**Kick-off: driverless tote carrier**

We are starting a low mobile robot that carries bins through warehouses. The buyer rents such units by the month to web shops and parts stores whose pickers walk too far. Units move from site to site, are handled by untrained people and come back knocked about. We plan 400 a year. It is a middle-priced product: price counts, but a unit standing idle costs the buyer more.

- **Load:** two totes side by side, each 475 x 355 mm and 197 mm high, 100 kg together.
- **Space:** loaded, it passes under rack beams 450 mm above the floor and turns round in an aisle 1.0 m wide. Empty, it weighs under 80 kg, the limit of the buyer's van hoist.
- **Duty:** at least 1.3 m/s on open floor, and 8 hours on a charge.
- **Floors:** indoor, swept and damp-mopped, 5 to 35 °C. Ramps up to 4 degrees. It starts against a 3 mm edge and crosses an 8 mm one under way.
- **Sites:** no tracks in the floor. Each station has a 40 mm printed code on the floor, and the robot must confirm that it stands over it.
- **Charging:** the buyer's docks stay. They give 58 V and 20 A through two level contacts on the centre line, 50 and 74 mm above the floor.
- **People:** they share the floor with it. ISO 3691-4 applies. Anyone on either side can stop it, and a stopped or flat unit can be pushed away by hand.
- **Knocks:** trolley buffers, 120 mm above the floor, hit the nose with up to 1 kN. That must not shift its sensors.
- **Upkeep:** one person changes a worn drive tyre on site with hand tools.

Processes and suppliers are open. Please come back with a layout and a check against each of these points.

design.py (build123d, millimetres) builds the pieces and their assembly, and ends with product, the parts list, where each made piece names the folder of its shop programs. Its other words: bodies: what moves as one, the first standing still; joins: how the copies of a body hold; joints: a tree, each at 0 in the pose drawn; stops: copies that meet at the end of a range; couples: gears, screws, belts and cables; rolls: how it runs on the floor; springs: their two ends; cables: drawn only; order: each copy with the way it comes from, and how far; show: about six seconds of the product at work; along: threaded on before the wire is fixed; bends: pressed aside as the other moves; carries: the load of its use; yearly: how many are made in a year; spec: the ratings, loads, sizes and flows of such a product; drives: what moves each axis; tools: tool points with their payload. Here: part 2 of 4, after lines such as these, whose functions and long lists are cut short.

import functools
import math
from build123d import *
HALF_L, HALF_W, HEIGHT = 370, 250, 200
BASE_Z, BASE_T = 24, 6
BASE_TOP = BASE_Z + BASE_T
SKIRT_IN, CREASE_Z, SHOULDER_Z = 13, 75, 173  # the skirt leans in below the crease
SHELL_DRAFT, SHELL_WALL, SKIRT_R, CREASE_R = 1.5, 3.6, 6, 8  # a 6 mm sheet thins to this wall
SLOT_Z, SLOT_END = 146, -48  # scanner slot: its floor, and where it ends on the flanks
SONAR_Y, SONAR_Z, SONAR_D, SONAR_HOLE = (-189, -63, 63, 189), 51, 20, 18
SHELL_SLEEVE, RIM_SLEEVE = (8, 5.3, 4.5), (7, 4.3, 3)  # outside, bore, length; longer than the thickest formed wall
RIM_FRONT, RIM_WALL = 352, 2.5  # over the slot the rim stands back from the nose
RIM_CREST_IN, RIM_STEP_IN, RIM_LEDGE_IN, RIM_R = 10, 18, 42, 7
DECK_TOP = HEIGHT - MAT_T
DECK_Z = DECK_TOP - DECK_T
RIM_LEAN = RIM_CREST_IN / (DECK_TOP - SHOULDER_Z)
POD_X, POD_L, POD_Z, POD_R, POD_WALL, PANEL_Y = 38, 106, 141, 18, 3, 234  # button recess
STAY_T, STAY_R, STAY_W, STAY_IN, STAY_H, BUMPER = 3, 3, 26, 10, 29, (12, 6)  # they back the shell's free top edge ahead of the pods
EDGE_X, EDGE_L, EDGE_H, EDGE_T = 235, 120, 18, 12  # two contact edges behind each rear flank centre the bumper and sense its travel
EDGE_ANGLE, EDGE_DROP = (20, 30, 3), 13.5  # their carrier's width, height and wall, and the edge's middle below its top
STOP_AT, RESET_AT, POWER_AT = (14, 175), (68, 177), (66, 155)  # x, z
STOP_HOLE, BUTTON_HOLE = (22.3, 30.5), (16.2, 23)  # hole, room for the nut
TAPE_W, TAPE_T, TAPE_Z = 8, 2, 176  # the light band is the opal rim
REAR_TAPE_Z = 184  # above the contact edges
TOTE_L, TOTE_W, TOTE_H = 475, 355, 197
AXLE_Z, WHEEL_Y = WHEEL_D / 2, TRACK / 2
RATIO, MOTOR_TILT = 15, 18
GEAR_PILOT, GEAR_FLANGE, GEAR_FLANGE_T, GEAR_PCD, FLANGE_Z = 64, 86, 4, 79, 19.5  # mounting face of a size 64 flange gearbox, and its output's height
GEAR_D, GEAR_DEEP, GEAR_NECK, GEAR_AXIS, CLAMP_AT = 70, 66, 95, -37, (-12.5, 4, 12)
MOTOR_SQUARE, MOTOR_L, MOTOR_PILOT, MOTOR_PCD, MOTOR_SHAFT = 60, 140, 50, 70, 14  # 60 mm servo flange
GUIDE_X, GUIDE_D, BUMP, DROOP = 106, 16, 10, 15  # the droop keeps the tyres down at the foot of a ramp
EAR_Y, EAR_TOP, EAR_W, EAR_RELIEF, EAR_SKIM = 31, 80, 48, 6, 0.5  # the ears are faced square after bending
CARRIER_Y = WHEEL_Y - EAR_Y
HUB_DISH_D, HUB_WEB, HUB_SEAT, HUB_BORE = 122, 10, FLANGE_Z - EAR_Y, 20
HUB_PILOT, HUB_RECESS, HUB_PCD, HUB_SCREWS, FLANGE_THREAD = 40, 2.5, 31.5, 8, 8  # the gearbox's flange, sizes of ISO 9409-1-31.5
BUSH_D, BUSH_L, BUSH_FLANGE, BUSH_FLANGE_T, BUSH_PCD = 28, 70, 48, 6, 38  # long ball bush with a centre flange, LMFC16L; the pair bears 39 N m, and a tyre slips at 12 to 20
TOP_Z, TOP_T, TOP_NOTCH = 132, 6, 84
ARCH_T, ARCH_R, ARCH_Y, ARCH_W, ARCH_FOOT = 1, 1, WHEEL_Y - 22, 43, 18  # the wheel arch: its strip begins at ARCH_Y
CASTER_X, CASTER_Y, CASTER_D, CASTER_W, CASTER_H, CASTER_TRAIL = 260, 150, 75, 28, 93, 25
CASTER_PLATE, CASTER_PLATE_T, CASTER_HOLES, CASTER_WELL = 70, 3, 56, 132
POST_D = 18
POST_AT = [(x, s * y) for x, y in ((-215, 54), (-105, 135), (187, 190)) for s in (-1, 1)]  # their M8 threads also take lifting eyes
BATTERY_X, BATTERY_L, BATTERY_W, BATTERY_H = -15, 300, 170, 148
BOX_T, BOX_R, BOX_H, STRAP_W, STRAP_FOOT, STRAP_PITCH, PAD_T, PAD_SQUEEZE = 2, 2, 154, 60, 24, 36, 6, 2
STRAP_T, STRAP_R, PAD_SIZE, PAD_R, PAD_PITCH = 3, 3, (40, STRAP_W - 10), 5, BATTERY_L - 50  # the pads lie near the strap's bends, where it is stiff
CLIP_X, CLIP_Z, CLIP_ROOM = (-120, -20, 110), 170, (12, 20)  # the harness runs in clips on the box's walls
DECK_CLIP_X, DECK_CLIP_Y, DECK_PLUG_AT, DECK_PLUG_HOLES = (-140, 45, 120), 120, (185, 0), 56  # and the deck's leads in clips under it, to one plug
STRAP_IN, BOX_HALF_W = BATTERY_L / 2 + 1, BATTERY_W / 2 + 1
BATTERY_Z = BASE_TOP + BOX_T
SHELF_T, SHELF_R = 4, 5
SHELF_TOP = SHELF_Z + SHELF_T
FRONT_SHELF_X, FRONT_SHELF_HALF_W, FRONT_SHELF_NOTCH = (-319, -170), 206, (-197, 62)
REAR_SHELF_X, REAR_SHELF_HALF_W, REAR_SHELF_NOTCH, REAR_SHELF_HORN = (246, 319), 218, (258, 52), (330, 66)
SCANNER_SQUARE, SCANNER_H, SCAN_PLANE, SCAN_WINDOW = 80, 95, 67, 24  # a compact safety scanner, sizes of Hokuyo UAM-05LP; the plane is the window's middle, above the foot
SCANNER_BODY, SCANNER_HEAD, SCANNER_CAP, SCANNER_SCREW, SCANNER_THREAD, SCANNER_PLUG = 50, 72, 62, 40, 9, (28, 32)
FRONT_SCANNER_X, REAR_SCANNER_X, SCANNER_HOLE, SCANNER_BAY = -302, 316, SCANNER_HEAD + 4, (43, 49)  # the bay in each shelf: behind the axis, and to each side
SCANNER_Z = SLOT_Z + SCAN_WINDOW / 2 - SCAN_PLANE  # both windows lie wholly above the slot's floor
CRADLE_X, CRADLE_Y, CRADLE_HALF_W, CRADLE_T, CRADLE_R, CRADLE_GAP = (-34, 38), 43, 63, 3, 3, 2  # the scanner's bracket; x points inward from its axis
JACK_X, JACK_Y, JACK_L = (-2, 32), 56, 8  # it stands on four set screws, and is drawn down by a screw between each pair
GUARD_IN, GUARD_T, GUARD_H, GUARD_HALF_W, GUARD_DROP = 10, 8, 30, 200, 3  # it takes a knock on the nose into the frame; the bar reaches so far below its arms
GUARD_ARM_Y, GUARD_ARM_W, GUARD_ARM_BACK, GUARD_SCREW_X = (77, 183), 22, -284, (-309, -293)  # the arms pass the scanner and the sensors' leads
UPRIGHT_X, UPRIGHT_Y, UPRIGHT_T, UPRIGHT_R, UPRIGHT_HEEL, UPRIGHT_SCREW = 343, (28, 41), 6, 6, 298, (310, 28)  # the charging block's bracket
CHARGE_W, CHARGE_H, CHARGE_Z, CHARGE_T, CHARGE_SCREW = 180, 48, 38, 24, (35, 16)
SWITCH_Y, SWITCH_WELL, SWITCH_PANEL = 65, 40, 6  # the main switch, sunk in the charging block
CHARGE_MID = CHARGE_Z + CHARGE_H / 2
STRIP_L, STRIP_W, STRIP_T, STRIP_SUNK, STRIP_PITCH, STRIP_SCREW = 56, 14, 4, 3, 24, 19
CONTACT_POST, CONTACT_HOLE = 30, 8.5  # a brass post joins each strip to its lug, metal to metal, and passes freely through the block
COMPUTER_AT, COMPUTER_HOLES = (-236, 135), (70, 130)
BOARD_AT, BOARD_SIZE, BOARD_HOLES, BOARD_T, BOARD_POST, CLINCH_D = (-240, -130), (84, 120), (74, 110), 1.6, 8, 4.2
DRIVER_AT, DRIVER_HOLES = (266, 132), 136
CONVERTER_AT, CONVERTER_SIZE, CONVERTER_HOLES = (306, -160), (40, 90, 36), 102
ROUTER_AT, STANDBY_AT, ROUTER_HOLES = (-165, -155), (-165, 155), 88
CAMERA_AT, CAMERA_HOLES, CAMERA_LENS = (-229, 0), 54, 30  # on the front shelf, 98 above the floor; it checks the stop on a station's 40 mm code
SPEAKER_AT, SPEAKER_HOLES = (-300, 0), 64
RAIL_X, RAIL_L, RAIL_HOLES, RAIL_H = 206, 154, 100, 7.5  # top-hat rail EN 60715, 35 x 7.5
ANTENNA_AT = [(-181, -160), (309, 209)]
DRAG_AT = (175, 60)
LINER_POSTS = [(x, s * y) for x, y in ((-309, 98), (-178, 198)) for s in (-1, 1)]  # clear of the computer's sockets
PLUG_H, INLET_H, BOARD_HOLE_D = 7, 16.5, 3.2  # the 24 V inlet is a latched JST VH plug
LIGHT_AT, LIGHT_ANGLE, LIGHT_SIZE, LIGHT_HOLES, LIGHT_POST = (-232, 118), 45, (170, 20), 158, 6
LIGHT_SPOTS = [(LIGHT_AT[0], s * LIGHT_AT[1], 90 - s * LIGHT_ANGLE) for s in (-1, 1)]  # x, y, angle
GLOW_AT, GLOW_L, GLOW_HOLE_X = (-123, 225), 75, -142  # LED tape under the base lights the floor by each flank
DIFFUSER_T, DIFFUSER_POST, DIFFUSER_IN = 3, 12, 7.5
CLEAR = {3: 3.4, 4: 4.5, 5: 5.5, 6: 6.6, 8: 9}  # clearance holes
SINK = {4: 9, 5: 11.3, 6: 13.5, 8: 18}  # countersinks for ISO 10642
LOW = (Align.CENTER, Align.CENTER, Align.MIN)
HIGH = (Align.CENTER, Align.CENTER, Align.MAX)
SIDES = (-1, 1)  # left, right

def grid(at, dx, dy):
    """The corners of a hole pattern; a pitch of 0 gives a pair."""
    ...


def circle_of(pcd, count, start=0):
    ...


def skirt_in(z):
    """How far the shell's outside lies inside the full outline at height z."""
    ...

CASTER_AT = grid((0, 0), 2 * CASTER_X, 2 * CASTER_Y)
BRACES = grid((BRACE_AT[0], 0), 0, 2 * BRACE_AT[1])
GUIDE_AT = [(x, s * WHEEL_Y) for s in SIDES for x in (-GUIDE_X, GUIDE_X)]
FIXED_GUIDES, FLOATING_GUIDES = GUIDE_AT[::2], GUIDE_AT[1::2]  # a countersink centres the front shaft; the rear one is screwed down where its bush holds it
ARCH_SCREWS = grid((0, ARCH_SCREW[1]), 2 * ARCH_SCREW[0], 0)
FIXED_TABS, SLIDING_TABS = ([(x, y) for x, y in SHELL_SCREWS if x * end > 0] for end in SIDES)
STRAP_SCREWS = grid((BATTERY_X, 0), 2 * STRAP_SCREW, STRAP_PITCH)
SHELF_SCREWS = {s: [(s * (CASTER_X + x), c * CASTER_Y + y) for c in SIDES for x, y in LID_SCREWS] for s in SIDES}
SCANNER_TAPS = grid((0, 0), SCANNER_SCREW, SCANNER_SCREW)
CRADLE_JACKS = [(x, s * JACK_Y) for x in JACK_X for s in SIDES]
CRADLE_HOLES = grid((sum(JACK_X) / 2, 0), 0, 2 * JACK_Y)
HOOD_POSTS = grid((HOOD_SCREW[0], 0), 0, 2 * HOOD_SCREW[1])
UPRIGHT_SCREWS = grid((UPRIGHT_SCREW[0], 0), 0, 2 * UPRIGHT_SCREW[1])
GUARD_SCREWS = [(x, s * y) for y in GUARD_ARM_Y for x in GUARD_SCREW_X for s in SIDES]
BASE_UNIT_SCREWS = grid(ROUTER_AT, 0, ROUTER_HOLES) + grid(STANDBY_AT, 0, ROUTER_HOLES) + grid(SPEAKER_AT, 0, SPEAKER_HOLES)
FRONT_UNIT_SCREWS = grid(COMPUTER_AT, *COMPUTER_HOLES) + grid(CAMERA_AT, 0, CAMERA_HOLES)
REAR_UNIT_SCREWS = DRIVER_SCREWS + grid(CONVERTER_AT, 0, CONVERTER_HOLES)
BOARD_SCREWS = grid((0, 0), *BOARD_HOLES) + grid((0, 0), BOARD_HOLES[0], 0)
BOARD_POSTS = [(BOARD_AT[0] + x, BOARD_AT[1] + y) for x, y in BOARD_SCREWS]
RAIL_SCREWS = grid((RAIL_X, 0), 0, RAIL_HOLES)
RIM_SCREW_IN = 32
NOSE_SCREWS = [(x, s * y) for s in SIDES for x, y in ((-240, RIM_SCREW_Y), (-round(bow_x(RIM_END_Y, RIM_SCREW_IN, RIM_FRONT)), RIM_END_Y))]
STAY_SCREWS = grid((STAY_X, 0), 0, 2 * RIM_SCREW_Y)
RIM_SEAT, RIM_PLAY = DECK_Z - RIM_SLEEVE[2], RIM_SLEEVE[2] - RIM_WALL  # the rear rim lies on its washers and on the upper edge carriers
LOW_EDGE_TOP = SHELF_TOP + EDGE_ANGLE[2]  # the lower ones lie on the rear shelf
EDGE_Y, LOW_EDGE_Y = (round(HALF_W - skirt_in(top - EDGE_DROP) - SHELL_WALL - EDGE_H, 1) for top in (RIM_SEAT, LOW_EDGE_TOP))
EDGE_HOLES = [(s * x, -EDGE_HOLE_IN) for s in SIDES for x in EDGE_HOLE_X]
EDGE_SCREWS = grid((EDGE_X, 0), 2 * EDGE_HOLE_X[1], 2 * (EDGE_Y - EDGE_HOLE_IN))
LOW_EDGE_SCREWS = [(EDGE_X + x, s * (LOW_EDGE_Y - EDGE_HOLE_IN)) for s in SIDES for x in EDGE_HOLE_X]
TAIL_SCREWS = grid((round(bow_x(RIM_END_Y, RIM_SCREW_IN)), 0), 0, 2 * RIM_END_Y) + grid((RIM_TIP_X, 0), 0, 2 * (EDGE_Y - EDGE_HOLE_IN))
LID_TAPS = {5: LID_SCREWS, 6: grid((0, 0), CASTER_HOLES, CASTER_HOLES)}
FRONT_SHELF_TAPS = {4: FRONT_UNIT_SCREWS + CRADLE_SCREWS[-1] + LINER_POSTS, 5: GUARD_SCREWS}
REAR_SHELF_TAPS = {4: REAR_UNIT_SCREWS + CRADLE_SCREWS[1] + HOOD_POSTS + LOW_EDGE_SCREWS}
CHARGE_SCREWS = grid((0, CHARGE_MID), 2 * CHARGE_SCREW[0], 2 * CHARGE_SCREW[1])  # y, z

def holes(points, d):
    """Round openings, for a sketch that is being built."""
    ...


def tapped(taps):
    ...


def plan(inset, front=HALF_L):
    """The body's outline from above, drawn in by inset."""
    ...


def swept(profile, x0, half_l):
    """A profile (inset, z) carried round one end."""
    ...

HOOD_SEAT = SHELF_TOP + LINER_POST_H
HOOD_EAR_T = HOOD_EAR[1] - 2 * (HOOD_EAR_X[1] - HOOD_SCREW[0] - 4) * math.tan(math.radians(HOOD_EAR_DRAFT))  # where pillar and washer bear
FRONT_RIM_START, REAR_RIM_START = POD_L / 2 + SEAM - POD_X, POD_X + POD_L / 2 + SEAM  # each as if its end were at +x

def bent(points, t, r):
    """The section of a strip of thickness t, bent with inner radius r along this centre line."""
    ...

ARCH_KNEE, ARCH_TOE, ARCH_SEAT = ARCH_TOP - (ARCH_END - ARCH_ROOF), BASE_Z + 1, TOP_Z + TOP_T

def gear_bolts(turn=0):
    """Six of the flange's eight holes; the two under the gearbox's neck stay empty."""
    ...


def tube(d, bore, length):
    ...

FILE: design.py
def front_shelf_flat():
    x0, x1 = FRONT_SHELF_X
    with BuildSketch() as flat:
        with Locations((x0, 0)):
            Rectangle(x1 - x0, 2 * FRONT_SHELF_HALF_W, align=(Align.MIN, Align.CENTER))
        with Locations((FRONT_SHELF_NOTCH[0], 0)):  # clears the battery strap
            Rectangle(x1 - x0, 2 * FRONT_SHELF_NOTCH[1], align=(Align.MIN, Align.CENTER), mode=Mode.SUBTRACT)
        with Locations((FRONT_SCANNER_X + SCANNER_BAY[0], 0)):
            Rectangle(x1 - x0, 2 * SCANNER_BAY[1], align=(Align.MAX, Align.CENTER), mode=Mode.SUBTRACT)
        fillet(flat.vertices(), SHELF_R)
        add(holes(POST_AT[:2], POST_D + 4), mode=Mode.SUBTRACT)
        add(holes([CAMERA_AT], CAMERA_LENS), mode=Mode.SUBTRACT)
    return flat.sketch


def make_front_shelf():
    with BuildPart() as shelf:
        with BuildSketch():
            add(front_shelf_flat())
            add(tapped(FRONT_SHELF_TAPS), mode=Mode.SUBTRACT)
            add(holes([ANTENNA_AT[0]], CLEAR[6]), mode=Mode.SUBTRACT)
            add(holes(BOARD_POSTS, CLINCH_D), mode=Mode.SUBTRACT)
        extrude(amount=SHELF_T)
        with Locations(*upright(SHELF_SCREWS[-1], SHELF_T)):
            CounterSinkHole(CLEAR[5] / 2, SINK[5] / 2, counter_sink_angle=90)
    return shelf.part


def rear_shelf_flat():
    x0, x1 = REAR_SHELF_X
    with BuildSketch() as flat:
        with Locations((x0, 0)):
            Rectangle(x1 - x0, 2 * REAR_SHELF_HALF_W, align=(Align.MIN, Align.CENTER))
            Rectangle(REAR_SHELF_HORN[0] - x0, 2 * REAR_SHELF_HORN[1], align=(Align.MIN, Align.CENTER))  # under the outer levelling screws
        with Locations((REAR_SHELF_NOTCH[0], 0)):  # the leads of main switch and charging strips come up here
            Rectangle(x1 - x0, 2 * REAR_SHELF_NOTCH[1], align=(Align.MAX, Align.CENTER), mode=Mode.SUBTRACT)
        with Locations((REAR_SCANNER_X - SCANNER_BAY[0], 0)):
            Rectangle(x1 - x0, 2 * SCANNER_BAY[1], align=(Align.MIN, Align.CENTER), mode=Mode.SUBTRACT)
        fillet(flat.vertices(), SHELF_R)
    return flat.sketch


def make_rear_shelf():
    with BuildPart() as shelf:
        with BuildSketch():
            add(rear_shelf_flat())
            add(tapped(REAR_SHELF_TAPS), mode=Mode.SUBTRACT)
            add(holes([ANTENNA_AT[1]], CLEAR[6]), mode=Mode.SUBTRACT)
        extrude(amount=SHELF_T)
        with Locations(*upright(SHELF_SCREWS[1], SHELF_T)):
            CounterSinkHole(CLEAR[5] / 2, SINK[5] / 2, counter_sink_angle=90)
    return shelf.part


CRADLE_H = SHELF_TOP + CRADLE_GAP + CRADLE_T - SCANNER_Z  # from the scanner's foot to the top of the flanges


def make_scanner_bracket():
    """A cradle that hangs in a shelf's bay. With the deck off, and in front the liner, it is levelled from above under power, or lifted out with its scanner."""
    t = CRADLE_T
    half = [(CRADLE_Y + t / 2, -t / 2), (CRADLE_Y + t / 2, CRADLE_H - t / 2), (CRADLE_HALF_W, CRADLE_H - t / 2)]
    with BuildPart() as bracket:
        with BuildSketch(Plane.YZ.offset(CRADLE_X[0])):
            add(bent([*[(-y, z) for y, z in reversed(half)], *half], t, CRADLE_R))
        extrude(amount=CRADLE_X[1] - CRADLE_X[0])
        with Locations(*SCANNER_TAPS):
            Hole(CLEAR[5] / 2)
        with Locations(*CRADLE_HOLES):
            Hole(CLEAR[4] / 2)
        with Locations(*CRADLE_JACKS):
            Hole(4 / 2)
    return bracket.part


UPRIGHT_H, UPRIGHT_ROOT = CHARGE_Z + CHARGE_H - BASE_TOP - 2, UPRIGHT_X - UPRIGHT_T - UPRIGHT_R - 3  # the gap between its prongs runs through the bend to here


def make_charge_bracket():
    """Two prongs on a foot; the strips' live nuts lie free between them."""
    x, z, (inner, outer) = UPRIGHT_X - UPRIGHT_T / 2, UPRIGHT_T / 2, UPRIGHT_Y
    with BuildPart() as bracket:
        with BuildSketch(Plane.XZ):
            add(bent([(UPRIGHT_HEEL, z), (x, z), (x, UPRIGHT_H)], UPRIGHT_T, UPRIGHT_R))
        extrude(amount=outer, both=True)
        with BuildSketch():
            with Locations((UPRIGHT_ROOT, 0)):
                RectangleRounded(UPRIGHT_H, 2 * inner, 3, align=(Align.MIN, Align.CENTER))
            add(holes(UPRIGHT_SCREWS, CLEAR[5]))
        extrude(amount=UPRIGHT_H, mode=Mode.SUBTRACT)
        with BuildSketch(Plane.YZ.offset(UPRIGHT_X)):
            add(holes([(y, z - BASE_TOP) for y, z in CHARGE_SCREWS], 4))
        extrude(amount=-UPRIGHT_T - 1, mode=Mode.SUBTRACT)
    return bracket.part


def make_edge_carrier():
    """An angle with a contact edge on its outer face, at y = 0. Under the deck it hangs by its two end holes; on the rear shelf it is held by the two at its rear end."""
    width, height, wall = EDGE_ANGLE
    with BuildPart() as carrier:
        with BuildSketch(Plane.YZ):
            Rectangle(width, wall, align=Align.MAX)
            Rectangle(wall, height, align=Align.MAX)
        extrude(amount=EDGE_L / 2, both=True)
        with Locations(*EDGE_HOLES):
            Hole(CLEAR[4] / 2)
    return carrier.part


def make_nose_guard():
    """A flat bar just behind the shell, rolled to the nose's bow; four arms are welded to its back."""
    with BuildPart() as guard:
        with BuildSketch():
            add(plan(GUARD_IN))
            add(plan(GUARD_IN + GUARD_T), mode=Mode.SUBTRACT)
            with Locations((-HALF_L, 0)):
                Rectangle(HALF_L, 2 * GUARD_HALF_W, mode=Mode.INTERSECT)
        extrude(amount=GUARD_H)
    return guard.part


def guard_arm(y):
    """Lies on the front shelf and ends at the bar's back; turned over for the left side."""
    with BuildPart() as arm:
        with BuildSketch():
            with Locations((GUARD_ARM_BACK, y)):
                Rectangle(100, GUARD_ARM_W, align=(Align.MAX, Align.CENTER))
            add(plan(GUARD_IN + GUARD_T), mode=Mode.INTERSECT)
            add(holes([(x, y) for x in GUARD_SCREW_X], CLEAR[5]), mode=Mode.SUBTRACT)
        extrude(amount=GUARD_T)
    return arm.part


def make_inner_guard_arm():
    return guard_arm(GUARD_ARM_Y[0])


def make_outer_guard_arm():
    return guard_arm(GUARD_ARM_Y[1])


STAY_OUT, STAY_HEEL = RIM_SCREW_IN - STAY_IN, RIM_LEDGE_IN - RIM_SCREW_IN


def make_shell_stay():
    """Hangs under the rim's ledge, with its screw at the origin; x points outward."""
    x, z = STAY_OUT - STAY_T / 2, -STAY_T / 2
    with BuildPart() as stay:
        with BuildSketch(Plane.XZ):
            add(bent([(-STAY_HEEL, z), (x, z), (x, -STAY_H)], STAY_T, STAY_R))
        extrude(amount=STAY_W / 2, both=True)
        Hole(CLEAR[4] / 2, STAY_T)
    return stay.part


CHARGE_BORE, CHARGE_BORE_DEPTH, STRIP_PLAY = 8, 10, 0.6


def make_charge_block():
    """z points out of the rear; the strips lie in two grooves, beside the main switch's well."""
    with BuildPart() as block:
        Box(CHARGE_W, CHARGE_H, CHARGE_T, align=LOW)
        with BuildSketch(Plane.XY.offset(CHARGE_T)):
            with GridLocations(0, STRIP_PITCH, 1, 2):
                SlotOverall(STRIP_L + STRIP_PLAY, STRIP_W + STRIP_PLAY)
        extrude(amount=-STRIP_SUNK, mode=Mode.SUBTRACT)
        with Locations((0, 0, CHARGE_T)):
            with GridLocations(2 * STRIP_SCREW, STRIP_PITCH, 2, 2):
                Hole(CLEAR[4] / 2)
            with GridLocations(2 * CHARGE_SCREW[0], 2 * CHARGE_SCREW[1], 2, 2):
                CounterBoreHole(CLEAR[4] / 2, CHARGE_BORE / 2, CHARGE_BORE_DEPTH)
            with GridLocations(0, STRIP_PITCH, 1, 2):
                Hole(CONTACT_HOLE / 2)
            with Locations((SWITCH_Y, 0)):
                CounterBoreHole(STOP_HOLE[0] / 2, SWITCH_WELL / 2, CHARGE_T - SWITCH_PANEL)
    return block.part


def make_charge_strip():
    with BuildPart() as strip:
        with BuildSketch():
            SlotOverall(STRIP_L, STRIP_W)
        extrude(amount=STRIP_T)
        with Locations(*[(k * STRIP_SCREW, 0, STRIP_T) for k in (-1, 0, 1)]):
            CounterSinkHole(CLEAR[4] / 2, SINK[4] / 2, counter_sink_angle=90)
    return strip.part


def bare_board(size, hole_points):
    with BuildPart() as board:
        with BuildSketch():
            Rectangle(*size)
            add(holes(hole_points, BOARD_HOLE_D), mode=Mode.SUBTRACT)
        extrude(amount=BOARD_T)
    return board.part


def make_signal_board():
    return bare_board(BOARD_SIZE, BOARD_SCREWS)


def make_light_board():
    return bare_board(LIGHT_SIZE, grid((0, 0), LIGHT_HOLES, 0))


# ================================================================ bought: totes
def make_tote():
    """A ribbed stacking box with a grip in each short wall."""
    foot, wall, rib_t, taper, flange = 13, 3, 3, 9, 12
    end_ribs, side_ribs, short_ribs, grip = (104, 133), (75, 147, 179), (25, 111), 58
    collar_z, grip_z, belt_z, corner_z = 172, 151, 126, 72

    def frustum(z0, inset0, inset1, radius):
        with BuildPart() as solid:
            for z, inset in ((z0, inset0), (TOTE_H, inset1)):
                with BuildSketch(Plane.XY.offset(z)):
                    RectangleRounded(TOTE_W - 2 * inset, TOTE_L - 2 * inset, radius)
            loft()
        return solid.part

    w, l = TOTE_W / 2, TOTE_L / 2
    with BuildPart() as tote:
        with Locations((0, 0, 0)):  # one quarter of the ribs
            for z, x0, y0 in ((foot, 0, 0), (TOTE_H - rib_t, 0, 0), (collar_z, grip, 0), (belt_z, grip, side_ribs[1]), (corner_z, end_ribs[1], side_ribs[2])):
                with Locations((x0, y0, z)):
                    Box(w - x0, l - y0, rib_t, align=Align.MIN)
            for x, z in [(x, foot) for x in end_ribs] + [(grip, belt_z)]:
                with Locations((x, l, z)):
                    Box(rib_t, 30, TOTE_H - z, align=(Align.CENTER, Align.MAX, Align.MIN))
            for y, z in [(y, foot) for y in side_ribs] + [(y, collar_z) for y in short_ribs]:
                with Locations((w, y, z)):
                    Box(30, rib_t, TOTE_H - z, align=(Align.MAX, Align.CENTER, Align.MIN))
            with Locations((0, l, grip_z), (0, l, TOTE_H - 11)):  # the grip's ledge and lip
                Box(grip, 30, rib_t, align=(Align.MIN, Align.MAX, Align.MIN))
        mirror(about=Plane.YZ)
        mirror(about=Plane.XZ)
        add(frustum(foot, taper, 0, 22), mode=Mode.INTERSECT)
        add(frustum(0, taper + flange, flange - wall, 20))
        add(frustum(wall, taper + flange + wall, flange, 17), mode=Mode.SUBTRACT)
        for sx in SIDES:  # tapered stacking posts in the corners
            for sy in SIDES:
                x, y, top = w - taper - flange - wall + 1, l - taper - flange - wall + 1, TOTE_H - 12
                low = Wire.make_polygon([(sx * (x - 52), sy * y, 1), (sx * (x - 12), sy * y, 1), (sx * x, sy * (y - 12), 1), (sx * x, sy * (y - 52), 1)])
                add(Solid.make_loft([low, Vertex(sx * (w - flange - 4.5), sy * (l - flange - 4.5), top)]))
    return tote.part


# ================================================================ bought: drive
def make_gearbox():
    """Case of a right-angle planetary gearbox: the output along z from its mounting face, the input along x."""
    nose = FLANGE_Z - HUB_RECESS - 1
    with BuildPart() as case:
        Cylinder(GEAR_PILOT / 2 - 0.01, 7, align=LOW)
        chamfer(case.edges().group_by(Axis.Z)[-1], 0.8)
        Cylinder(GEAR_PILOT / 2 - 3, nose, align=LOW)
        with BuildSketch():
            Circle(GEAR_FLANGE / 2)
            add(holes(circle_of(GEAR_PCD, 8, 22.5), CLEAR[4]), mode=Mode.SUBTRACT)
        extrude(amount=-GEAR_FLANGE_T)
        Cylinder(GEAR_D / 2, GEAR_DEEP, align=HIGH)
        with Locations(Location((0, 0, GEAR_AXIS), (0, 90, 0))):
            Cylinder(27, GEAR_NECK, align=LOW)  # planetary stage
        with BuildSketch(Plane.YZ.offset(GEAR_NECK)):  # motor adapter
            with Locations((0, GEAR_AXIS)):
                RectangleRounded(MOTOR_SQUARE, MOTOR_SQUARE, 5)
        extrude(amount=-24)
        with Locations(Plane((GEAR_NECK, 0, GEAR_AXIS), (0, 1, 0), (1, 0, 0))):
            Cylinder(MOTOR_PILOT / 2 + 0.01, 4, align=HIGH, mode=Mode.SUBTRACT)
            Cylinder(20, 21, align=HIGH, mode=Mode.SUBTRACT)
            Cylinder(14.1, 40, align=HIGH, mode=Mode.SUBTRACT)
            Cylinder(8.1, GEAR_NECK, align=HIGH, mode=Mode.SUBTRACT)
            with PolarLocations(MOTOR_PCD / 2, 4, 45):
                Cylinder(5 / 2, 14, align=HIGH, mode=Mode.SUBTRACT)
        with Locations(Location((GEAR_NECK - CLAMP_AT[2], 0, GEAR_AXIS - CLAMP_AT[0]), (90, 0, 0))):  # the key reaches the clamp screw here
            Hole(4.5)
        with Locations((0, 0, nose)):
            Cylinder(HUB_PILOT / 2 + 0.1, nose + 53, align=HIGH, mode=Mode.SUBTRACT)
    return case.part


def make_gearbox_output():
    with BuildPart() as output:
        with Locations((0, 0, FLANGE_Z)):
            Cylinder(HUB_PILOT / 2 - 0.01, FLANGE_Z + 52.8, align=HIGH)
            chamfer(output.edges().group_by(Axis.Z)[-1], 0.5)
            Cylinder(HUB_BORE / 2, 4, align=HIGH, mode=Mode.SUBTRACT)
            with PolarLocations(HUB_PCD / 2, HUB_SCREWS):
                Cylinder(5 / 2, FLANGE_THREAD, align=HIGH, mode=Mode.SUBTRACT)
    return output.part


def make_gearbox_input():
    """Pinion shaft with a keyed clamping hub; like the motor, z points into the gearbox."""
    with BuildPart() as shaft:
        with Locations((0, 0, 5)):
            Cylinder(19, 14, align=LOW)
            Cylinder(14, 34.8, align=LOW)
            Cylinder(8, GEAR_NECK - 25.5, align=LOW)
            Cylinder(MOTOR_SHAFT / 2, 26, align=LOW, mode=Mode.SUBTRACT)
            Box(9.3, 5, 26, align=(Align.MIN, Align.CENTER, Align.MIN), mode=Mode.SUBTRACT)
            Box(20, 1, 26, align=(Align.MAX, Align.CENTER, Align.MIN), mode=Mode.SUBTRACT)  # slit
        with Locations(Location(CLAMP_AT, (-90, 0, 0))):
            Cylinder(7.5 / 2, 20, align=LOW, mode=Mode.SUBTRACT)
            Cylinder(CLEAR[4] / 2, CLAMP_AT[1], align=HIGH, mode=Mode.SUBTRACT)
            Cylinder(4 / 2, 24, align=HIGH, mode=Mode.SUBTRACT)
    return shaft.part


MOTOR_EAR, MOTOR_PLUGS = 7, (-82, -122)


def make_motor():
    """Stator housing, brake housing and encoder cap; the shaft points to +z, the plugs to +x."""
    with BuildPart() as motor:
        with BuildSketch():
            RectangleRounded(MOTOR_SQUARE, MOTOR_SQUARE, 5)
            add(holes(circle_of(MOTOR_PCD, 4, 45), CLEAR[5]), mode=Mode.SUBTRACT)
        extrude(amount=-MOTOR_EAR)
        for z0, z1, square in ((MOTOR_EAR, 76, MOTOR_SQUARE), (76, 78, MOTOR_SQUARE - 2), (78, 112, MOTOR_SQUARE), (112, MOTOR_L, MOTOR_SQUARE - 4)):
            with BuildSketch(Plane.XY.offset(-z0)):
                Rectangle(square, square)
                with GridLocations(MOTOR_SQUARE, MOTOR_SQUARE, 2, 2):  # the corners are scalloped for the screws
                    RectangleRounded(22, 22, 5, mode=Mode.SUBTRACT)
            extrude(amount=z0 - z1)
        Cylinder(MOTOR_PILOT / 2, 3, align=LOW)
        with Locations(*[(MOTOR_SQUARE / 2 + 3, 0, z) for z in MOTOR_PLUGS]):  # power with brake, and encoder
            Box(14, 18, 18)
        with Locations((0, 0, 3)):
            Cylinder(MOTOR_SHAFT / 2 + 0.1, 128, align=HIGH, mode=Mode.SUBTRACT)
        with Locations((0, 0, -14)):
            Cylinder(15.3, 56, align=HIGH, mode=Mode.SUBTRACT)
    return motor.part


def make_motor_rotor():
    with BuildPart() as rotor:
        with Locations((0, 0, 30)):
            Cylinder(MOTOR_SHAFT / 2, 154.8, align=HIGH)
            chamfer(rotor.edges().group_by(Axis.Z)[-1], 0.5)
        with Locations((0, 0, 8)):  # key DIN 6885, 5 x 5
            Box(9, 5, 20, align=(Align.MIN, Align.CENTER, Align.MIN))
        with Locations((0, 0, -14.2)):
            Cylinder(15, 55.6, align=HIGH)
    return rotor.part


def make_bush():
    """The flange's seat is at z = 0; the upper sleeve centres the spring."""
    with BuildPart() as bush:
        with Locations((0, 0, BUSH_FLANGE_T / 2)):
            Cylinder(BUSH_D / 2 - 0.01, BUSH_L)
            chamfer(bush.edges().filter_by(GeomType.CIRCLE), 0.4)
        with Locations((0, 0, BUSH_FLANGE_T)):
            Cylinder(BUSH_FLANGE / 2, BUSH_FLANGE_T, align=HIGH)
            with PolarLocations(BUSH_PCD / 2, 4, 45):
                CounterBoreHole(CLEAR[4] / 2, 7.5 / 2, BUSH_SINK, BUSH_FLANGE_T)
            Hole(GUIDE_D / 2 + 0.02)
    return bush.part


BUSH_SINK = 4.1
CASTER_RACE, CASTER_RACE_H, CASTER_FORK_T, CASTER_HUB, CASTER_AXLE = 52, 8, 3, 32, 8
CASTER_CENTRE = (CASTER_TRAIL, 0, CASTER_D / 2 - CASTER_H)


def make_caster_plate():
    crown = CASTER_PLATE_T + CASTER_RACE_H + CASTER_FORK_T
    with BuildPart() as plate:
        with BuildSketch():
            RectangleRounded(CASTER_PLATE, CASTER_PLATE, 6)
            add(holes(grid((0, 0), CASTER_HOLES, CASTER_HOLES), CLEAR[6]), mode=Mode.SUBTRACT)
        extrude(amount=-CASTER_PLATE_T)
        with Locations((0, 0, -CASTER_PLATE_T)):  # upper ball race
            Cone(CASTER_RACE / 2 - 2, CASTER_RACE / 2 - 6, CASTER_RACE_H / 2 - 0.2, align=HIGH)
        Cylinder(5, crown + 0.2, align=HIGH)  # king pin, riveted under the fork
        with Locations((0, 0, -crown - 0.2)):
            Cone(6, 8, 2.5, align=HIGH)
    return plate.part


def make_caster_fork():
    top = -CASTER_PLATE_T - CASTER_RACE_H
    with BuildPart() as fork:
        with BuildSketch(Plane.XZ):
            with Locations((CASTER_CENTRE[0], CASTER_CENTRE[2])):
                Circle(10)
            with Locations((0, top - 4)):
                Rectangle(CASTER_RACE - 6, 8)
            make_hull()
        extrude(amount=CASTER_HUB / 2 + CASTER_FORK_T, both=True)
        with Locations((0, 0, top - CASTER_FORK_T)):
            Box(2 * CASTER_D, CASTER_HUB, CASTER_H, align=HIGH, mode=Mode.SUBTRACT)
        with Locations((0, 0, top)):  # lower ball race
            Cone(CASTER_RACE / 2, CASTER_RACE / 2 - 2, CASTER_RACE_H / 2, align=LOW)
            Cylinder(5.1, 3 * CASTER_RACE_H, mode=Mode.SUBTRACT)
        with Locations(Location(CASTER_CENTRE, (90, 0, 0))):
            Cylinder(CASTER_AXLE / 2, CASTER_HUB + 2 * CASTER_FORK_T)
        for side in SIDES:  # bolt head and nut
            with BuildSketch(Plane((CASTER_CENTRE[0], side * (CASTER_HUB / 2 + CASTER_FORK_T), CASTER_CENTRE[2]), (1, 0, 0), (0, side, 0))):
                RegularPolygon(6.5, 6, major_radius=False)
            extrude(amount=3)
    return fork.part


def make_caster_wheel():
    with BuildPart() as wheel:
        with Locations(Location(CASTER_CENTRE, (90, 0, 0))):
            Cylinder(CASTER_D / 2, CASTER_W)
            fillet(wheel.edges().filter_by(GeomType.CIRCLE), 4)
            with Locations((0, 0, -CASTER_W / 2), (0, 0, CASTER_W / 2)):
                Cylinder(CASTER_D / 2 - 9, 8, mode=Mode.SUBTRACT)
            Cylinder(11, CASTER_HUB - 0.4)
            Cylinder(CASTER_AXLE / 2 + 0.1, 2 * CASTER_HUB, mode=Mode.SUBTRACT)
    return wheel.part


# ================================================================ bought: electrics but for sensors and buttons
EAR_T = 2.5  # of the units' mounting ears
PORT_Z, REAR_PORTS, SIDE_PORTS = 18, (-40, -20, 0, 20, 40), (-18, 0)  # the computer's sockets
DRIVER_H, DRIVER_PLUGS = 44, {"supply": -50, "motor": -30, "encoder": -10, "safety": 10, "CAN": 30, "24 V": 50}
RAIL_UNITS = {  # from left to right: width, shoulder, height, poles
    "left end": (5, 28, 28, 0), "drive fuse": (6, 36, 56, 1), "brake relay": (12.5, 76, 100, 3), "safety": (45, 76, 100, 5), "contactor": (36, 58, 80, 3),
    "breaker": (35, 48, 66, 2), "fuse": (6, 36, 56, 1), "right end": (5, 28, 28, 0)}
RAIL_ROW = [sizes[0] + 0.2 for sizes in RAIL_UNITS.values()]
RAIL_Y = {name: sum(RAIL_ROW[:k]) + (RAIL_ROW[k] - sum(RAIL_ROW)) / 2 for k, name in enumerate(RAIL_UNITS)}
TERMINAL_X, STANDBY_H, CONVERTER_PLUGS = 31, 40, {"in": 28, "out": 8}


def unit(size, ears, fins=0, plugs=()):
    """A boxed unit on z = 0 with a mounting ear at each end in y; fins on top; plugs as (x, y, z, size)."""
    dx, dy = ears
    with BuildPart() as box:
        with BuildSketch():
            RectangleRounded(size[0], size[1], 3)
        extrude(amount=size[2])
        with BuildSketch():
            RectangleRounded(min(dx + 16, size[0]), dy + 10, 2)
            add(holes(grid((0, 0), dx, dy), CLEAR[4]), mode=Mode.SUBTRACT)
        extrude(amount=EAR_T)
        if fins:
            with Locations((0, 0, size[2])):
                with GridLocations((size[0] - 8) / fins, 0, fins, 1):
                    Box((size[0] - 8) / fins - 2, size[1], 6, align=HIGH, mode=Mode.SUBTRACT)
        for *at, plug in plugs:
            with Locations(tuple(at)):
                Box(*plug)
    return box.part

def make_computer():
    return unit((92, 118, 30), COMPUTER_HOLES, 0, [(46, y, PORT_Z, (8, 14, 12)) for y in REAR_PORTS] + [(x, -59, PORT_Z, (14, 8, 12)) for x in SIDE_PORTS])


def make_router():
    return unit((44, 76, 24), (0, ROUTER_HOLES), 0, [(x, y, 24, (12, 12, 6)) for x, y in grid((0, 0), 22, 44)])


def make_standby_battery():
    return unit((44, 76, STANDBY_H), (0, ROUTER_HOLES), 0, [(11, -22, STANDBY_H, (12, 12, 6))])


def make_deck_connector():
    """The socket with its latched plug, which is drawn off toward +x."""
    return unit((30, 44, 16), (0, DECK_PLUG_HOLES), 0, [(26, 0, 9, (22, 30, 12))])


def make_driver():
    return unit((34, 124, DRIVER_H), (0, DRIVER_HOLES), 0, [(0, y, DRIVER_H, (14, 16, 12)) for y in DRIVER_PLUGS.values()] + [(-17, y, DRIVER_H / 2, (6, 2, DRIVER_H - 6)) for y in range(-54, 55, 9)])


def make_converter():
    return unit(CONVERTER_SIZE, (0, CONVERTER_HOLES), 5, [(0, y, CONVERTER_SIZE[2], (20, 14, 12)) for y in CONVERTER_PLUGS.values()])


def make_floor_camera():
    with BuildPart() as camera:
        add(unit((40, 40, 36), (0, CAMERA_HOLES), 0, [(20, 0, 28, (8, 12, 12))]))
        Cylinder(CAMERA_LENS / 2 - 1, 4, align=HIGH)  # ring light
        Cylinder(7, 5, align=HIGH)  # lens
    return camera.part


def rim_tape(start, half_l, z):
    """LED tape, bonded with its face to the inside of the rim's sloping wall."""
    slant = math.hypot(1, RIM_LEAN)
    with BuildSketch() as section:
        with Locations(Location((RIM_LEAN * (z - SHOULDER_Z) + RIM_WALL * slant, z), -math.degrees(math.atan(RIM_LEAN)))):
            Rectangle(TAPE_T, TAPE_W, align=Align.MIN)
    return swept(section.sketch, start, half_l)


def make_front_tape():
    with BuildPart() as tape:
        add(rim_tape(FRONT_RIM_START, RIM_FRONT, TAPE_Z).rotate(Axis.Z, 180))
    return tape.part


def make_rear_tape():
    with BuildPart() as tape:
        add(rim_tape(REAR_RIM_START, HALF_L, REAR_TAPE_Z))
    return tape.part


def make_contact_edge():
    """A rubber profile with its sticky foot at y = 0. The contacts close in its round nose; then the hollow behind that folds."""
    nose, wall = EDGE_H - EDGE_T / 2, 1.5
    with BuildPart() as edge:
        with BuildSketch(Plane.YZ):
            Rectangle(nose, EDGE_T, align=(Align.MIN, Align.CENTER))
            with Locations((nose, 0)):
                Circle(EDGE_T / 2)
            with Locations((nose / 2, 0)):
                RectangleRounded(nose - 2 * wall, EDGE_T - 2 * wall, wall, mode=Mode.SUBTRACT)
            with Locations((nose + EDGE_T / 4, 0)):
                SlotOverall(EDGE_T / 2, wall, rotation=90, mode=Mode.SUBTRACT)
        extrude(amount=EDGE_L / 2, both=True)
    return edge.part


def make_floor_tape():
    with BuildPart() as tape:
        Box(GLOW_L, TAPE_W, TAPE_T, align=HIGH)
    return tape.part


def make_grommet():
    """Pushed into the base from above, 0.2 tight; the floor light's lead passes through it."""
    with BuildPart() as grommet:
        Cylinder(CLEAR[6] / 2 + 0.1, BASE_T - 0.5, align=HIGH)
        chamfer(grommet.edges().sort_by(Axis.Z)[0], 0.5)
        Cylinder(9 / 2, 1.5, align=LOW)
        Hole(3 / 2)
    return grommet.part


def make_speaker():
    with BuildPart() as speaker:
        with BuildSketch():
            Circle(26)
            SlotOverall(SPEAKER_HOLES + 12, 12, rotation=90)
            add(holes(grid((0, 0), 0, SPEAKER_HOLES), CLEAR[4]), mode=Mode.SUBTRACT)
        extrude(amount=EAR_T)
        with Locations((0, 0, EAR_T)):
            Cone(24, 14, 10, align=LOW)
        Cylinder(16, 24, align=LOW)
        Cone(22, 8, 8, align=LOW, mode=Mode.SUBTRACT)
    return speaker.part


BATTERY_PLUG, BATTERY_SIGNAL_Z = (58, 120), 138  # y, z


def make_battery():
    with BuildPart() as battery:
        Box(BATTERY_L, BATTERY_W, BATTERY_H, align=LOW)
        fillet(battery.edges(), 4)
        with Locations(*[(BATTERY_L / 2, s * BATTERY_PLUG[0], BATTERY_PLUG[1]) for s in SIDES]):  # discharge and charge plugs
            Box(24, 34, 18)
        with Locations((BATTERY_L / 2, -BATTERY_PLUG[0], BATTERY_SIGNAL_Z)):  # push button, warning contact and CAN
            Box(24, 22, 8)
        with Locations((0, -BATTERY_W / 3, BATTERY_H), (0, BATTERY_W / 3, BATTERY_H)):  # recessed grips
            Box(100, 22, 14, align=HIGH, mode=Mode.SUBTRACT)
            Box(100, 8, 5, align=HIGH)
    return battery.part


def make_rail():
    with BuildPart() as rail:
        with BuildSketch(Plane.XZ):
            Polygon((-17.5, RAIL_H), (-17.5, RAIL_H - 1), (-13.5, RAIL_H - 1), (-13.5, 0), (13.5, 0), (13.5, RAIL_H - 1), (17.5, RAIL_H - 1), (17.5, RAIL_H),
                    (12.5, RAIL_H), (12.5, 1), (-12.5, 1), (-12.5, RAIL_H), align=None)
        extrude(amount=RAIL_L / 2, both=True)
        with GridLocations(0, RAIL_HOLES, 1, 2):
            Hole(CLEAR[4] / 2)
    return rail.part


def rail_unit(width, shoulder, height, poles):
    """A unit that clips on the rail, whose top is at z = 0; terminals lie in its two shoulders."""
    with BuildPart() as part:
        with Locations((0, 0, -4)):
            Box(78 if poles else 55, width, shoulder + 4, align=LOW)
        Box(45, width, height, align=LOW)
        with BuildSketch(Plane.XZ):  # two catches with a lead-in, under the rail's lips
            half = [(17.5, 0), (17.5, -1), (16.9, -1), (16.9, -1.6), (18, -4)]
            Polygon(*[(-x, z) for x, z in half], *reversed(half), align=None)
            with Locations((-18, 0), (18, 0)):  # each stands on a springy arm
                Rectangle(1, 10, align=(Align.CENTER, Align.MIN))
            with Locations((-20.5, -4), (20.5, -4)):
                Rectangle(1, 14, align=(Align.CENTER, Align.MIN))
        extrude(amount=width, both=True, mode=Mode.SUBTRACT)
        if poles:
            with Locations((0, 0, shoulder)):
                with GridLocations(2 * TERMINAL_X, width / poles, 2, poles):
                    Cylinder(min(3, width / poles / 3), 3, mode=Mode.SUBTRACT)
    return part.part


def make_breaker():
    with BuildPart() as breaker:
        add(rail_unit(*RAIL_UNITS["breaker"]))
        with Locations((6, 0, 66)):
            Box(8, 30, 8, align=LOW)
    return breaker.part


def make_contactor():
    return rail_unit(*RAIL_UNITS["contactor"])


def make_safety_controller():
    return rail_unit(*RAIL_UNITS["safety"])


def make_brake_relay():
    return rail_unit(*RAIL_UNITS["brake relay"])


def make_fuse_terminal():
    return rail_unit(*RAIL_UNITS["fuse"])


def make_end_clamp():
    return rail_unit(*RAIL_UNITS["left end"])


def make_harness_clip():
    """Its sticky base lies on z = 0; the cables run along x."""
    depth, width = CLIP_ROOM
    with BuildPart() as clip:
        Box(25, 25, 2, align=LOW)
        with BuildSketch(Plane.YZ):
            with Locations((0, 2 + depth / 2)):
                RectangleRounded(width + 3, depth + 3, 2)
                RectangleRounded(width, depth, 0.5, mode=Mode.SUBTRACT)
        extrude(amount=5, both=True)
    return clip.part


LUG_T, LUG_AXIS, LUG_END = 1, 2.8, 21.8


def make_ring_terminal():
    """The wire leaves along +x."""
    with BuildPart() as lug:
        with BuildSketch():
            Circle(9.5 / 2)
            Rectangle(9, 5, align=(Align.MIN, Align.CENTER))
            Circle(4.3 / 2, mode=Mode.SUBTRACT)
        extrude(amount=LUG_T)
        with Locations(Location((LUG_END, 0, LUG_AXIS), (0, 90, 0))):
            Cylinder(6.7 / 2, 13.5, align=HIGH)
    return lug.part


def make_bumper():
    with BuildPart() as bumper:
        Cylinder(BUMPER[0] / 2, BUMPER[1], align=HIGH)
        fillet(bumper.edges().sort_by(Axis.Z)[0], 2)
    return bumper.part


def make_scanner():
    """It looks toward -x."""
    sill, lintel = SCAN_PLANE - SCAN_WINDOW / 2, SCAN_PLANE + SCAN_WINDOW / 2
    with BuildPart() as scanner:
        with BuildSketch():
            RectangleRounded(SCANNER_SQUARE, SCANNER_SQUARE, 8)
        extrude(amount=SCANNER_BODY)
        Cylinder(SCANNER_HEAD / 2, sill, align=LOW)
        with Locations((0, 0, sill)):  # the mirror turns behind this window
            Cone(SCANNER_HEAD / 2 - 1, SCANNER_CAP / 2 - 1, SCAN_WINDOW, align=LOW)
        with Locations((0, 0, lintel)):
            Cylinder(SCANNER_CAP / 2, SCANNER_H - lintel, align=LOW)
        fillet(scanner.edges().group_by(Axis.Z)[-1], 3)
        with Locations(*[(SCANNER_SQUARE / 2, s * SCANNER_PLUG[0], SCANNER_PLUG[1]) for s in SIDES]):  # supply, safety outputs and field choice; Ethernet
            Box(16, 12, 12)
        with Locations(*SCANNER_TAPS):
            Cylinder(5 / 2, SCANNER_THREAD, align=LOW, mode=Mode.SUBTRACT)
    return scanner.part


SONAR_L, SONAR_GRIP, SONAR_BARB = 16, 0.4, 1.6


def make_sonar():
    """In a rubber sleeve whose collar and barb are slanted like the skirt, so that it looks level."""
    lean = math.atan((SKIRT_IN - skirt_in(CREASE_Z)) / (CREASE_Z - BASE_TOP))
    skirt = Plane((0, 0, 0), (1, 0, 0), (0, math.sin(lean), math.cos(lean)))
    behind = SHELL_WALL + 0.4
    with BuildPart() as sonar:
        with Locations((0, 0, -SONAR_L)):
            Cylinder((SONAR_HOLE + SONAR_GRIP) / 2, 2 * SONAR_L, align=LOW)
        chamfer(sonar.edges().sort_by(Axis.Z)[0], 0.6)
        split(bisect_by=skirt, keep=Keep.BOTTOM)
        with Locations(skirt):
            Cylinder(SONAR_D / 2, 1, align=LOW)
        with Locations(skirt.location * Location((0, behind * math.tan(lean), -behind))):
            Cone(SONAR_HOLE / 2 - 1, (SONAR_HOLE + SONAR_BARB) / 2, 3, align=HIGH)
        with Locations((0, 0, -1.5)):
            Cylinder(7, 6, align=LOW, mode=Mode.SUBTRACT)
    return sonar.part


def make_antenna():
    with BuildPart() as antenna:
        Cone(6, 4.5, 35, align=LOW)
        fillet(antenna.edges().group_by(Axis.Z)[-1], 3)
        Cylinder(8, 5, align=LOW)
        Cylinder(6 / 2, 10, align=HIGH)
    return antenna.part


def make_static_strap():
    """It drags on the floor."""
    with BuildPart() as strap:
        with BuildSketch(Plane.XZ):
            with BuildLine():
                FilletPolyline((-10, -1), (14, -1), (34, 1 - BASE_Z), (50, 1 - BASE_Z), radius=8)
            trace(line_width=2)
        extrude(amount=9, both=True)
        Hole(CLEAR[5] / 2)
    return strap.part


STOP_HEAD, STOP_RISE, STOP_COLLAR_H, STOP_TRAVEL, STOP_THREAD_L, STOP_DEEP = 32, 28, 8, 5, 13, 47


def make_stop_body():
    with BuildPart() as body:
        Cylinder(29.5 / 2, STOP_COLLAR_H, align=LOW)
        fillet(body.edges().group_by(Axis.Z)[-1], 1.2)
        Cylinder(22 / 2, STOP_THREAD_L, align=HIGH)
        with Locations((0, 0, STOP_COLLAR_H)):
            Cylinder(9.15, 2 * STOP_TRAVEL + 2, mode=Mode.SUBTRACT)
    return body.part


def make_stop_head():
    with BuildPart() as head:
        with Locations((0, 0, STOP_RISE)):
            Cylinder(STOP_HEAD / 2, STOP_RISE - STOP_COLLAR_H - STOP_TRAVEL, align=HIGH)
            fillet(head.edges().group_by(Axis.Z)[-1], 8)
            fillet(head.edges().group_by(Axis.Z)[0], 1.5)
            Cylinder(9, STOP_RISE - STOP_COLLAR_H + 0.8, align=HIGH)
    return head.part


def make_stop_nut():
    with BuildPart() as nut:
        add(tube(28, 22, 6))
        with PolarLocations(28 / 2, 12):
            Hole(1.4)
    return nut.part


def make_stop_contacts():
    """A low adapter with a block of three contacts."""
    with BuildPart() as contacts:
        with Locations((0, 0, -STOP_THREAD_L)):
            Box(29.5, 18, 6, align=HIGH)
            fillet(contacts.edges().filter_by(Axis.Z), 2)
            Box(38, 10, STOP_DEEP - STOP_THREAD_L, align=HIGH)
        with Locations((0, 0, -STOP_DEEP)):
            with GridLocations(6, 0, 6, 1):
                Cylinder(2.2, 2, mode=Mode.SUBTRACT)
    return contacts.part


SWITCH_COLLAR_H, MAIN_SQUARE, MAIN_DEEP = 4, 44, 53
MAIN_TERMINALS = {"in": -23, "out": -43}  # along the switch's axis, a pair at each


def make_switch_body():
    with BuildPart() as body:
        Cylinder(29.5 / 2, SWITCH_COLLAR_H, align=LOW)
        fillet(body.edges().group_by(Axis.Z)[-1], 1.2)
        Cylinder(22 / 2, STOP_THREAD_L, align=HIGH)
        Cylinder(6.1, 4 * SWITCH_COLLAR_H, mode=Mode.SUBTRACT)
    return body.part


def make_switch_knob():
    with BuildPart() as knob:
        with BuildSketch(Plane.XY.offset(SWITCH_COLLAR_H + 0.2)):
            SlotOverall(28, 7, rotation=90)
        extrude(amount=12)
        fillet(knob.edges().group_by(Axis.Z)[-1], 1.5)
        with Locations((0, 0, SWITCH_COLLAR_H + 0.2)):
            Cylinder(12, 3, align=LOW)
            Cylinder(6, 3 * SWITCH_COLLAR_H, align=HIGH)
    return knob.part


def make_main_contacts():
    """Its four terminals face -x."""
    with BuildPart() as contacts:
        with BuildSketch(Plane.XY.offset(-STOP_THREAD_L)):
            RectangleRounded(MAIN_SQUARE, MAIN_SQUARE, 4)
        extrude(amount=STOP_THREAD_L - MAIN_DEEP)
        with Locations(*[Location((-MAIN_SQUARE / 2, s * MAIN_SQUARE / 4, z), (0, 90, 0)) for s in SIDES for z in MAIN_TERMINALS.values()]):
            Cylinder(3.5, 4, mode=Mode.SUBTRACT)
    return contacts.part


BUTTON_TRAVEL, BUTTON_DEEP = 2.5, 33


def make_button_body():
    with BuildPart() as body:
        Cylinder(9, 2, align=LOW)
        chamfer(body.edges().sort_by(Axis.Z)[-1], 0.8)
        Cylinder(8, 15, align=HIGH)
        Cylinder(7, 26, align=HIGH)
        with GridLocations(4, 0, 3, 1):
            Box(0.5, 2.8, BUTTON_DEEP, align=HIGH)
        with Locations((0, 0, -0.6 - BUTTON_TRAVEL)):
            Cylinder(6.1, 9, align=LOW, mode=Mode.SUBTRACT)
    return body.part


def make_button_cap():
    with BuildPart() as cap:
        with Locations((0, 0, -0.5)):
            Cylinder(6, 2.8, align=LOW)
        fillet(cap.edges().sort_by(Axis.Z)[-1], 0.25)
    return cap.part


def hex_nut(flats, d, height):
    with BuildPart() as nut:
        with BuildSketch():
            RegularPolygon(flats / 2, 6, major_radius=False)
            Circle(d / 2, mode=Mode.SUBTRACT)
        extrude(amount=height)
    return nut.part


# ================================================================ bought: fasteners
HEADS = {  # diameter, height, key
    "ISO4762": {3: (5.5, 3, 2.5), 4: (7, 4, 3), 5: (8.5, 5, 4), 6: (10, 6, 5)},
    "ISO7380": {3: (5.7, 1.65, 2), 4: (7.6, 2.2, 2.5), 5: (9.5, 2.75, 3), 6: (10.5, 3.3, 4), 8: (14, 4.4, 5)},
    "ISO10642": {4: (8.96, 2.48, 2.5), 5: (11.2, 3.1, 3), 6: (13.44, 3.72, 4), 8: (17.92, 4.96, 5)},
}
WASHER_T = 1  # large washers ISO 7093, three diameters across
STANDOFF_SIZES = {3: (5.5, 6), 4: (7, 8)}  # across flats, stud
PITCH = {3: 0.5, 4: 0.7, 5: 0.8, 6: 1, 8: 1.25}


def screw(standard, d, length):
    head, height, key = HEADS[standard][d]
    top = 0 if standard == "ISO10642" else height
    with BuildPart() as part:
        if standard == "ISO10642":
            Cone(d / 2, head / 2, height, align=HIGH)
        else:
            Cylinder(head / 2, height, align=LOW)
            fillet(part.edges().group_by(Axis.Z)[-1], (0.8 if standard == "ISO7380" else 0.1) * height)
        Cylinder(d / 2, length, align=HIGH)
        with BuildSketch(Plane.XY.offset(top)):
            RegularPolygon(key / 2, 6, major_radius=False)
        extrude(amount=-0.55 * height, mode=Mode.SUBTRACT)
    return part.part


def washer(d):
    return tube(3 * d, d + 0.3, WASHER_T)


def standoff_depth(d, height):
    return min(height - 1.5, 2 * d)


def standoff(d, height):
    flats, stud = STANDOFF_SIZES[d]
    with BuildPart() as part:
        with BuildSketch():
            RegularPolygon(flats / 2, 6, major_radius=False)
        extrude(amount=height)
        Cylinder(d / 2, stud, align=HIGH)
        with Locations((0, 0, height)):
            Cylinder(d / 2, standoff_depth(d, height), align=HIGH, mode=Mode.SUBTRACT)
    return part.part


CONTACT_THREAD, LOCK_WASHER = 10, (7.6, 4.1, 0.9)


def make_contact_post():
    with BuildPart() as post:
        with BuildSketch():
            RegularPolygon(STANDOFF_SIZES[4][0] / 2, 6, major_radius=False)
        extrude(amount=CONTACT_POST)
        with Locations(Location((0, 0, CONTACT_POST)), Location((0, 0, 0), (180, 0, 0))):
            Hole(4 / 2, CONTACT_THREAD)
    return post.part


def make_levelling_screw():
    with BuildPart() as part:
        Cylinder(4 / 2, JACK_L, align=HIGH)
        chamfer(part.edges().sort_by(Axis.Z)[0], 0.5)
        with BuildSketch():
            RegularPolygon(2 / 2, 6, major_radius=False)
        extrude(amount=-2.5, mode=Mode.SUBTRACT)
    return part.part


# ================================================================ where the copies go
def upright(points, z):
    return [Location((x, y, z)) for x, y in points]


def hanging(points, z):
    return [Location((x, y, z), (180, 0, 0)) for x, y in points]


def on(places, points, z, flip=False):
    """Places on each of several pieces, in that piece's own coordinates."""
    return [place * spot for place in places for spot in (hanging if flip else upright)(points, z)]


def panel(at, side):
    """On a button pod's panel; z points outward."""
    return Plane((at[0], side * PANEL_Y, at[1]), (1, 0, 0), (0, side, 0)).location


TILT = Vector(math.cos(math.radians(MOTOR_TILT)), 0, math.sin(math.radians(MOTOR_TILT)))
CARRIERS = [Location((0, s * CARRIER_Y, AXLE_Z), (0, 0, 90 - 90 * s)) for s in SIDES]
GEARBOXES = [Plane((0, s * CARRIER_Y, AXLE_Z), TILT, (0, s, 0)).location for s in SIDES]
MOTORS = [place * Plane((GEAR_NECK, 0, GEAR_AXIS), (0, 0, -1), (-1, 0, 0)).location for place in GEARBOXES]
WHEELS = [place * Location((0, 0, EAR_Y)) for place in GEARBOXES]
BUSHES = upright(GUIDE_AT, EAR_TOP)
CASTERS = upright(CASTER_AT, CASTER_H)
LIDS = [Location((x, y, CASTER_H), (0, 0, 0 if x > 0 else 180)) for x, y in CASTER_AT]
CHARGE = Plane((UPRIGHT_X, 0, CHARGE_MID), (0, 1, 0), (1, 0, 0)).location
STRIP_Z = CHARGE_T - STRIP_SUNK
STRIP_SCREWS = grid((0, 0), 2 * STRIP_SCREW, STRIP_PITCH)
STRIP_AT, NUT_H = grid((0, 0), 0, STRIP_PITCH), 3.2
LUG_Z = STRIP_Z - CONTACT_POST
MAIN = CHARGE * Location((SWITCH_Y, 0, SWITCH_PANEL))
SCANNERS = [Location((FRONT_SCANNER_X, 0, SCANNER_Z)), Location((REAR_SCANNER_X, 0, SCANNER_Z), (0, 0, 180))]
ARCHES = [Location((0, 0, 0), (0, 0, 90 - 90 * s)) for s in SIDES]
GUARD_ARMS = [Location((0, 0, SHELF_TOP + GUARD_T), (180, 0, 0)), Location((0, 0, SHELF_TOP))]
STOPS = [panel(STOP_AT, s) for s in SIDES]
BUTTONS = [panel(RESET_AT, -1), panel(POWER_AT, -1), panel(RESET_AT, 1)]  # reset, power, brake release
LIGHT_Z, DIFFUSER_Z = DECK_Z - LIGHT_POST, DECK_Z - DIFFUSER_POST - DIFFUSER_T
LIGHTS = [Location((x, y, LIGHT_Z), (0, 0, angle)) * Rotation(180, 0, 0) for x, y, angle in LIGHT_SPOTS]
BOARD_Z = SHELF_TOP + BOARD_POST
RAIL_TOP = BASE_TOP + RAIL_H
ON_RAIL = {name: Location((RAIL_X, y, RAIL_TOP)) for name, y in RAIL_Y.items()}
LEDGE_Z = DECK_Z - RIM_WALL
STAYS = [Location((x, y, LEDGE_Z), (0, 0, s * 90)) for s, (x, y) in zip(SIDES, STAY_SCREWS)]
REAR_RIM = Location((0, 0, -RIM_PLAY))
EDGES = [Location((EDGE_X, s * y, top), (0, 0, 90 - 90 * s)) for y, top in ((EDGE_Y, RIM_SEAT), (LOW_EDGE_Y, LOW_EDGE_TOP)) for s in SIDES]  # the upper pair bears on both sides of the seam
CLIPS = [Plane((x, s * (BOX_HALF_W + BOX_T), CLIP_Z), (1, 0, 0), (0, s, 0)).location for s in SIDES for x in CLIP_X]
DECK_CLIPS = hanging([(x, s * DECK_CLIP_Y) for s in SIDES for x in DECK_CLIP_X], DECK_Z)

# Screws, nuts and pillars are locked with a threadlocker that is safe for plastics, but for those of the deck, the scanners' brackets and the contact posts; it is not listed as a join
SCREWS = {  # standard, thread, length, places
    "Caster screw": ("ISO7380", 6, 8, on(CASTERS, LID_TAPS[6], -CASTER_PLATE_T, True)),
    "Guide foot screw": ("ISO10642", 6, 16, hanging(FIXED_GUIDES, BASE_Z)),
    "Rear guide screw": ("ISO7380", 6, 16, hanging(FLOATING_GUIDES, BASE_Z)),
    "Brace foot screw": ("ISO7380", 6, 16, hanging(BRACES, BASE_Z)),
    "Top plate screw": ("ISO7380", 6, 35, upright(GUIDE_AT + BRACES, TOP_Z + TOP_T)),  # with the wheel hanging, they take 3 turns before the springs begin to press
    "Arch screw": ("ISO7380", 4, 6, on(ARCHES, ARCH_SCREWS, ARCH_SEAT + ARCH_T)),
    "Post screw": ("ISO7380", 8, 20, hanging(POST_AT, BASE_Z)),
    "Deck screw": ("ISO10642", 8, 20, upright(POST_AT, DECK_TOP)),
    "Bush screw": ("ISO4762", 4, 8, on(BUSHES, circle_of(BUSH_PCD, 4, 45), BUSH_FLANGE_T - BUSH_SINK)),
    "Gearbox screw": ("ISO4762", 4, 10, on(GEARBOXES, gear_bolts(), -GEAR_FLANGE_T, True)),
    "Motor screw": ("ISO4762", 5, 16, on(MOTORS, circle_of(MOTOR_PCD, 4, 45), -MOTOR_EAR, True)),
    "Clamp screw": ("ISO4762", 4, 16, [place * Location(CLAMP_AT, (-90, 0, 0)) for place in MOTORS]),
    "Wheel screw": ("ISO4762", 5, 16, on(WHEELS, circle_of(HUB_PCD, HUB_SCREWS), HUB_SEAT + HUB_WEB)),
    "Base unit screw": ("ISO4762", 4, 8, upright(BASE_UNIT_SCREWS, BASE_TOP + EAR_T)),
    "Rail screw": ("ISO7380", 4, 6, upright(RAIL_SCREWS, BASE_TOP + 1)),
    "Strap screw": ("ISO7380", 6, 12, upright(STRAP_SCREWS, BATTERY_Z + STRAP_T)),
    "Static strap screw": ("ISO7380", 5, 8, hanging([DRAG_AT], BASE_Z - 2)),
    "Shelf screw": ("ISO10642", 5, 10, upright(SHELF_SCREWS[-1] + SHELF_SCREWS[1], SHELF_TOP)),
    "Shelf unit screw": ("ISO4762", 4, 6, upright(FRONT_UNIT_SCREWS + REAR_UNIT_SCREWS, SHELF_TOP + EAR_T)),
    "Bracket screw": ("ISO4762", 4, 10, on(SCANNERS, CRADLE_HOLES, CRADLE_H)),
    "Scanner screw": ("ISO7380", 5, 10, on(SCANNERS, SCANNER_TAPS, -CRADLE_T, True)),
    "Hood screw": ("ISO7380", 4, 10, upright(HOOD_POSTS, HOOD_SEAT + HOOD_EAR_T + WASHER_T)),
    "Guard screw": ("ISO7380", 5, 12, upright(GUARD_SCREWS, SHELF_TOP + GUARD_T)),
    "Charging bracket screw": ("ISO7380", 5, 12, upright(UPRIGHT_SCREWS, BASE_TOP + UPRIGHT_T)),
    "Board screw": ("ISO4762", 3, 6, upright(BOARD_POSTS, BOARD_Z + BOARD_T)),
    "Shell screw": ("ISO7380", 5, 12, upright(FIXED_TABS, BASE_TOP + SHELL_WALL + WASHER_T) + upright(SLIDING_TABS, BASE_TOP + SHELL_SLEEVE[2] + WASHER_T)),
    "Strip screw": ("ISO10642", 4, 30, on([CHARGE], STRIP_SCREWS, STRIP_Z + STRIP_T)),
    "Terminal screw": ("ISO10642", 4, 12, on([CHARGE], STRIP_AT, STRIP_Z + STRIP_T)),
    "Lug screw": ("ISO4762", 4, 8, on([CHARGE], STRIP_AT, LUG_Z - LUG_T - LOCK_WASHER[2], True)),
    "Charging block screw": ("ISO4762", 4, 20, on([CHARGE], grid((0, 0), 2 * CHARGE_SCREW[0], 2 * CHARGE_SCREW[1]), CHARGE_T - CHARGE_BORE_DEPTH)),
    "Liner screw": ("ISO7380", 4, 10, upright(LINER_POSTS, SLOT_Z + WASHER_T)),
    "Rim screw": ("ISO7380", 4, 10, hanging(NOSE_SCREWS, LEDGE_Z - WASHER_T) + hanging(TAIL_SCREWS, RIM_SEAT - WASHER_T)),
    "Edge screw": ("ISO4762", 4, 12, hanging(EDGE_SCREWS, RIM_SEAT - EDGE_ANGLE[2])),
    "Low edge screw": ("ISO4762", 4, 6, upright(LOW_EDGE_SCREWS, LOW_EDGE_TOP)),
    "Stay screw": ("ISO7380", 4, 12, on(STAYS, [(0, 0)], -STAY_T, True)),
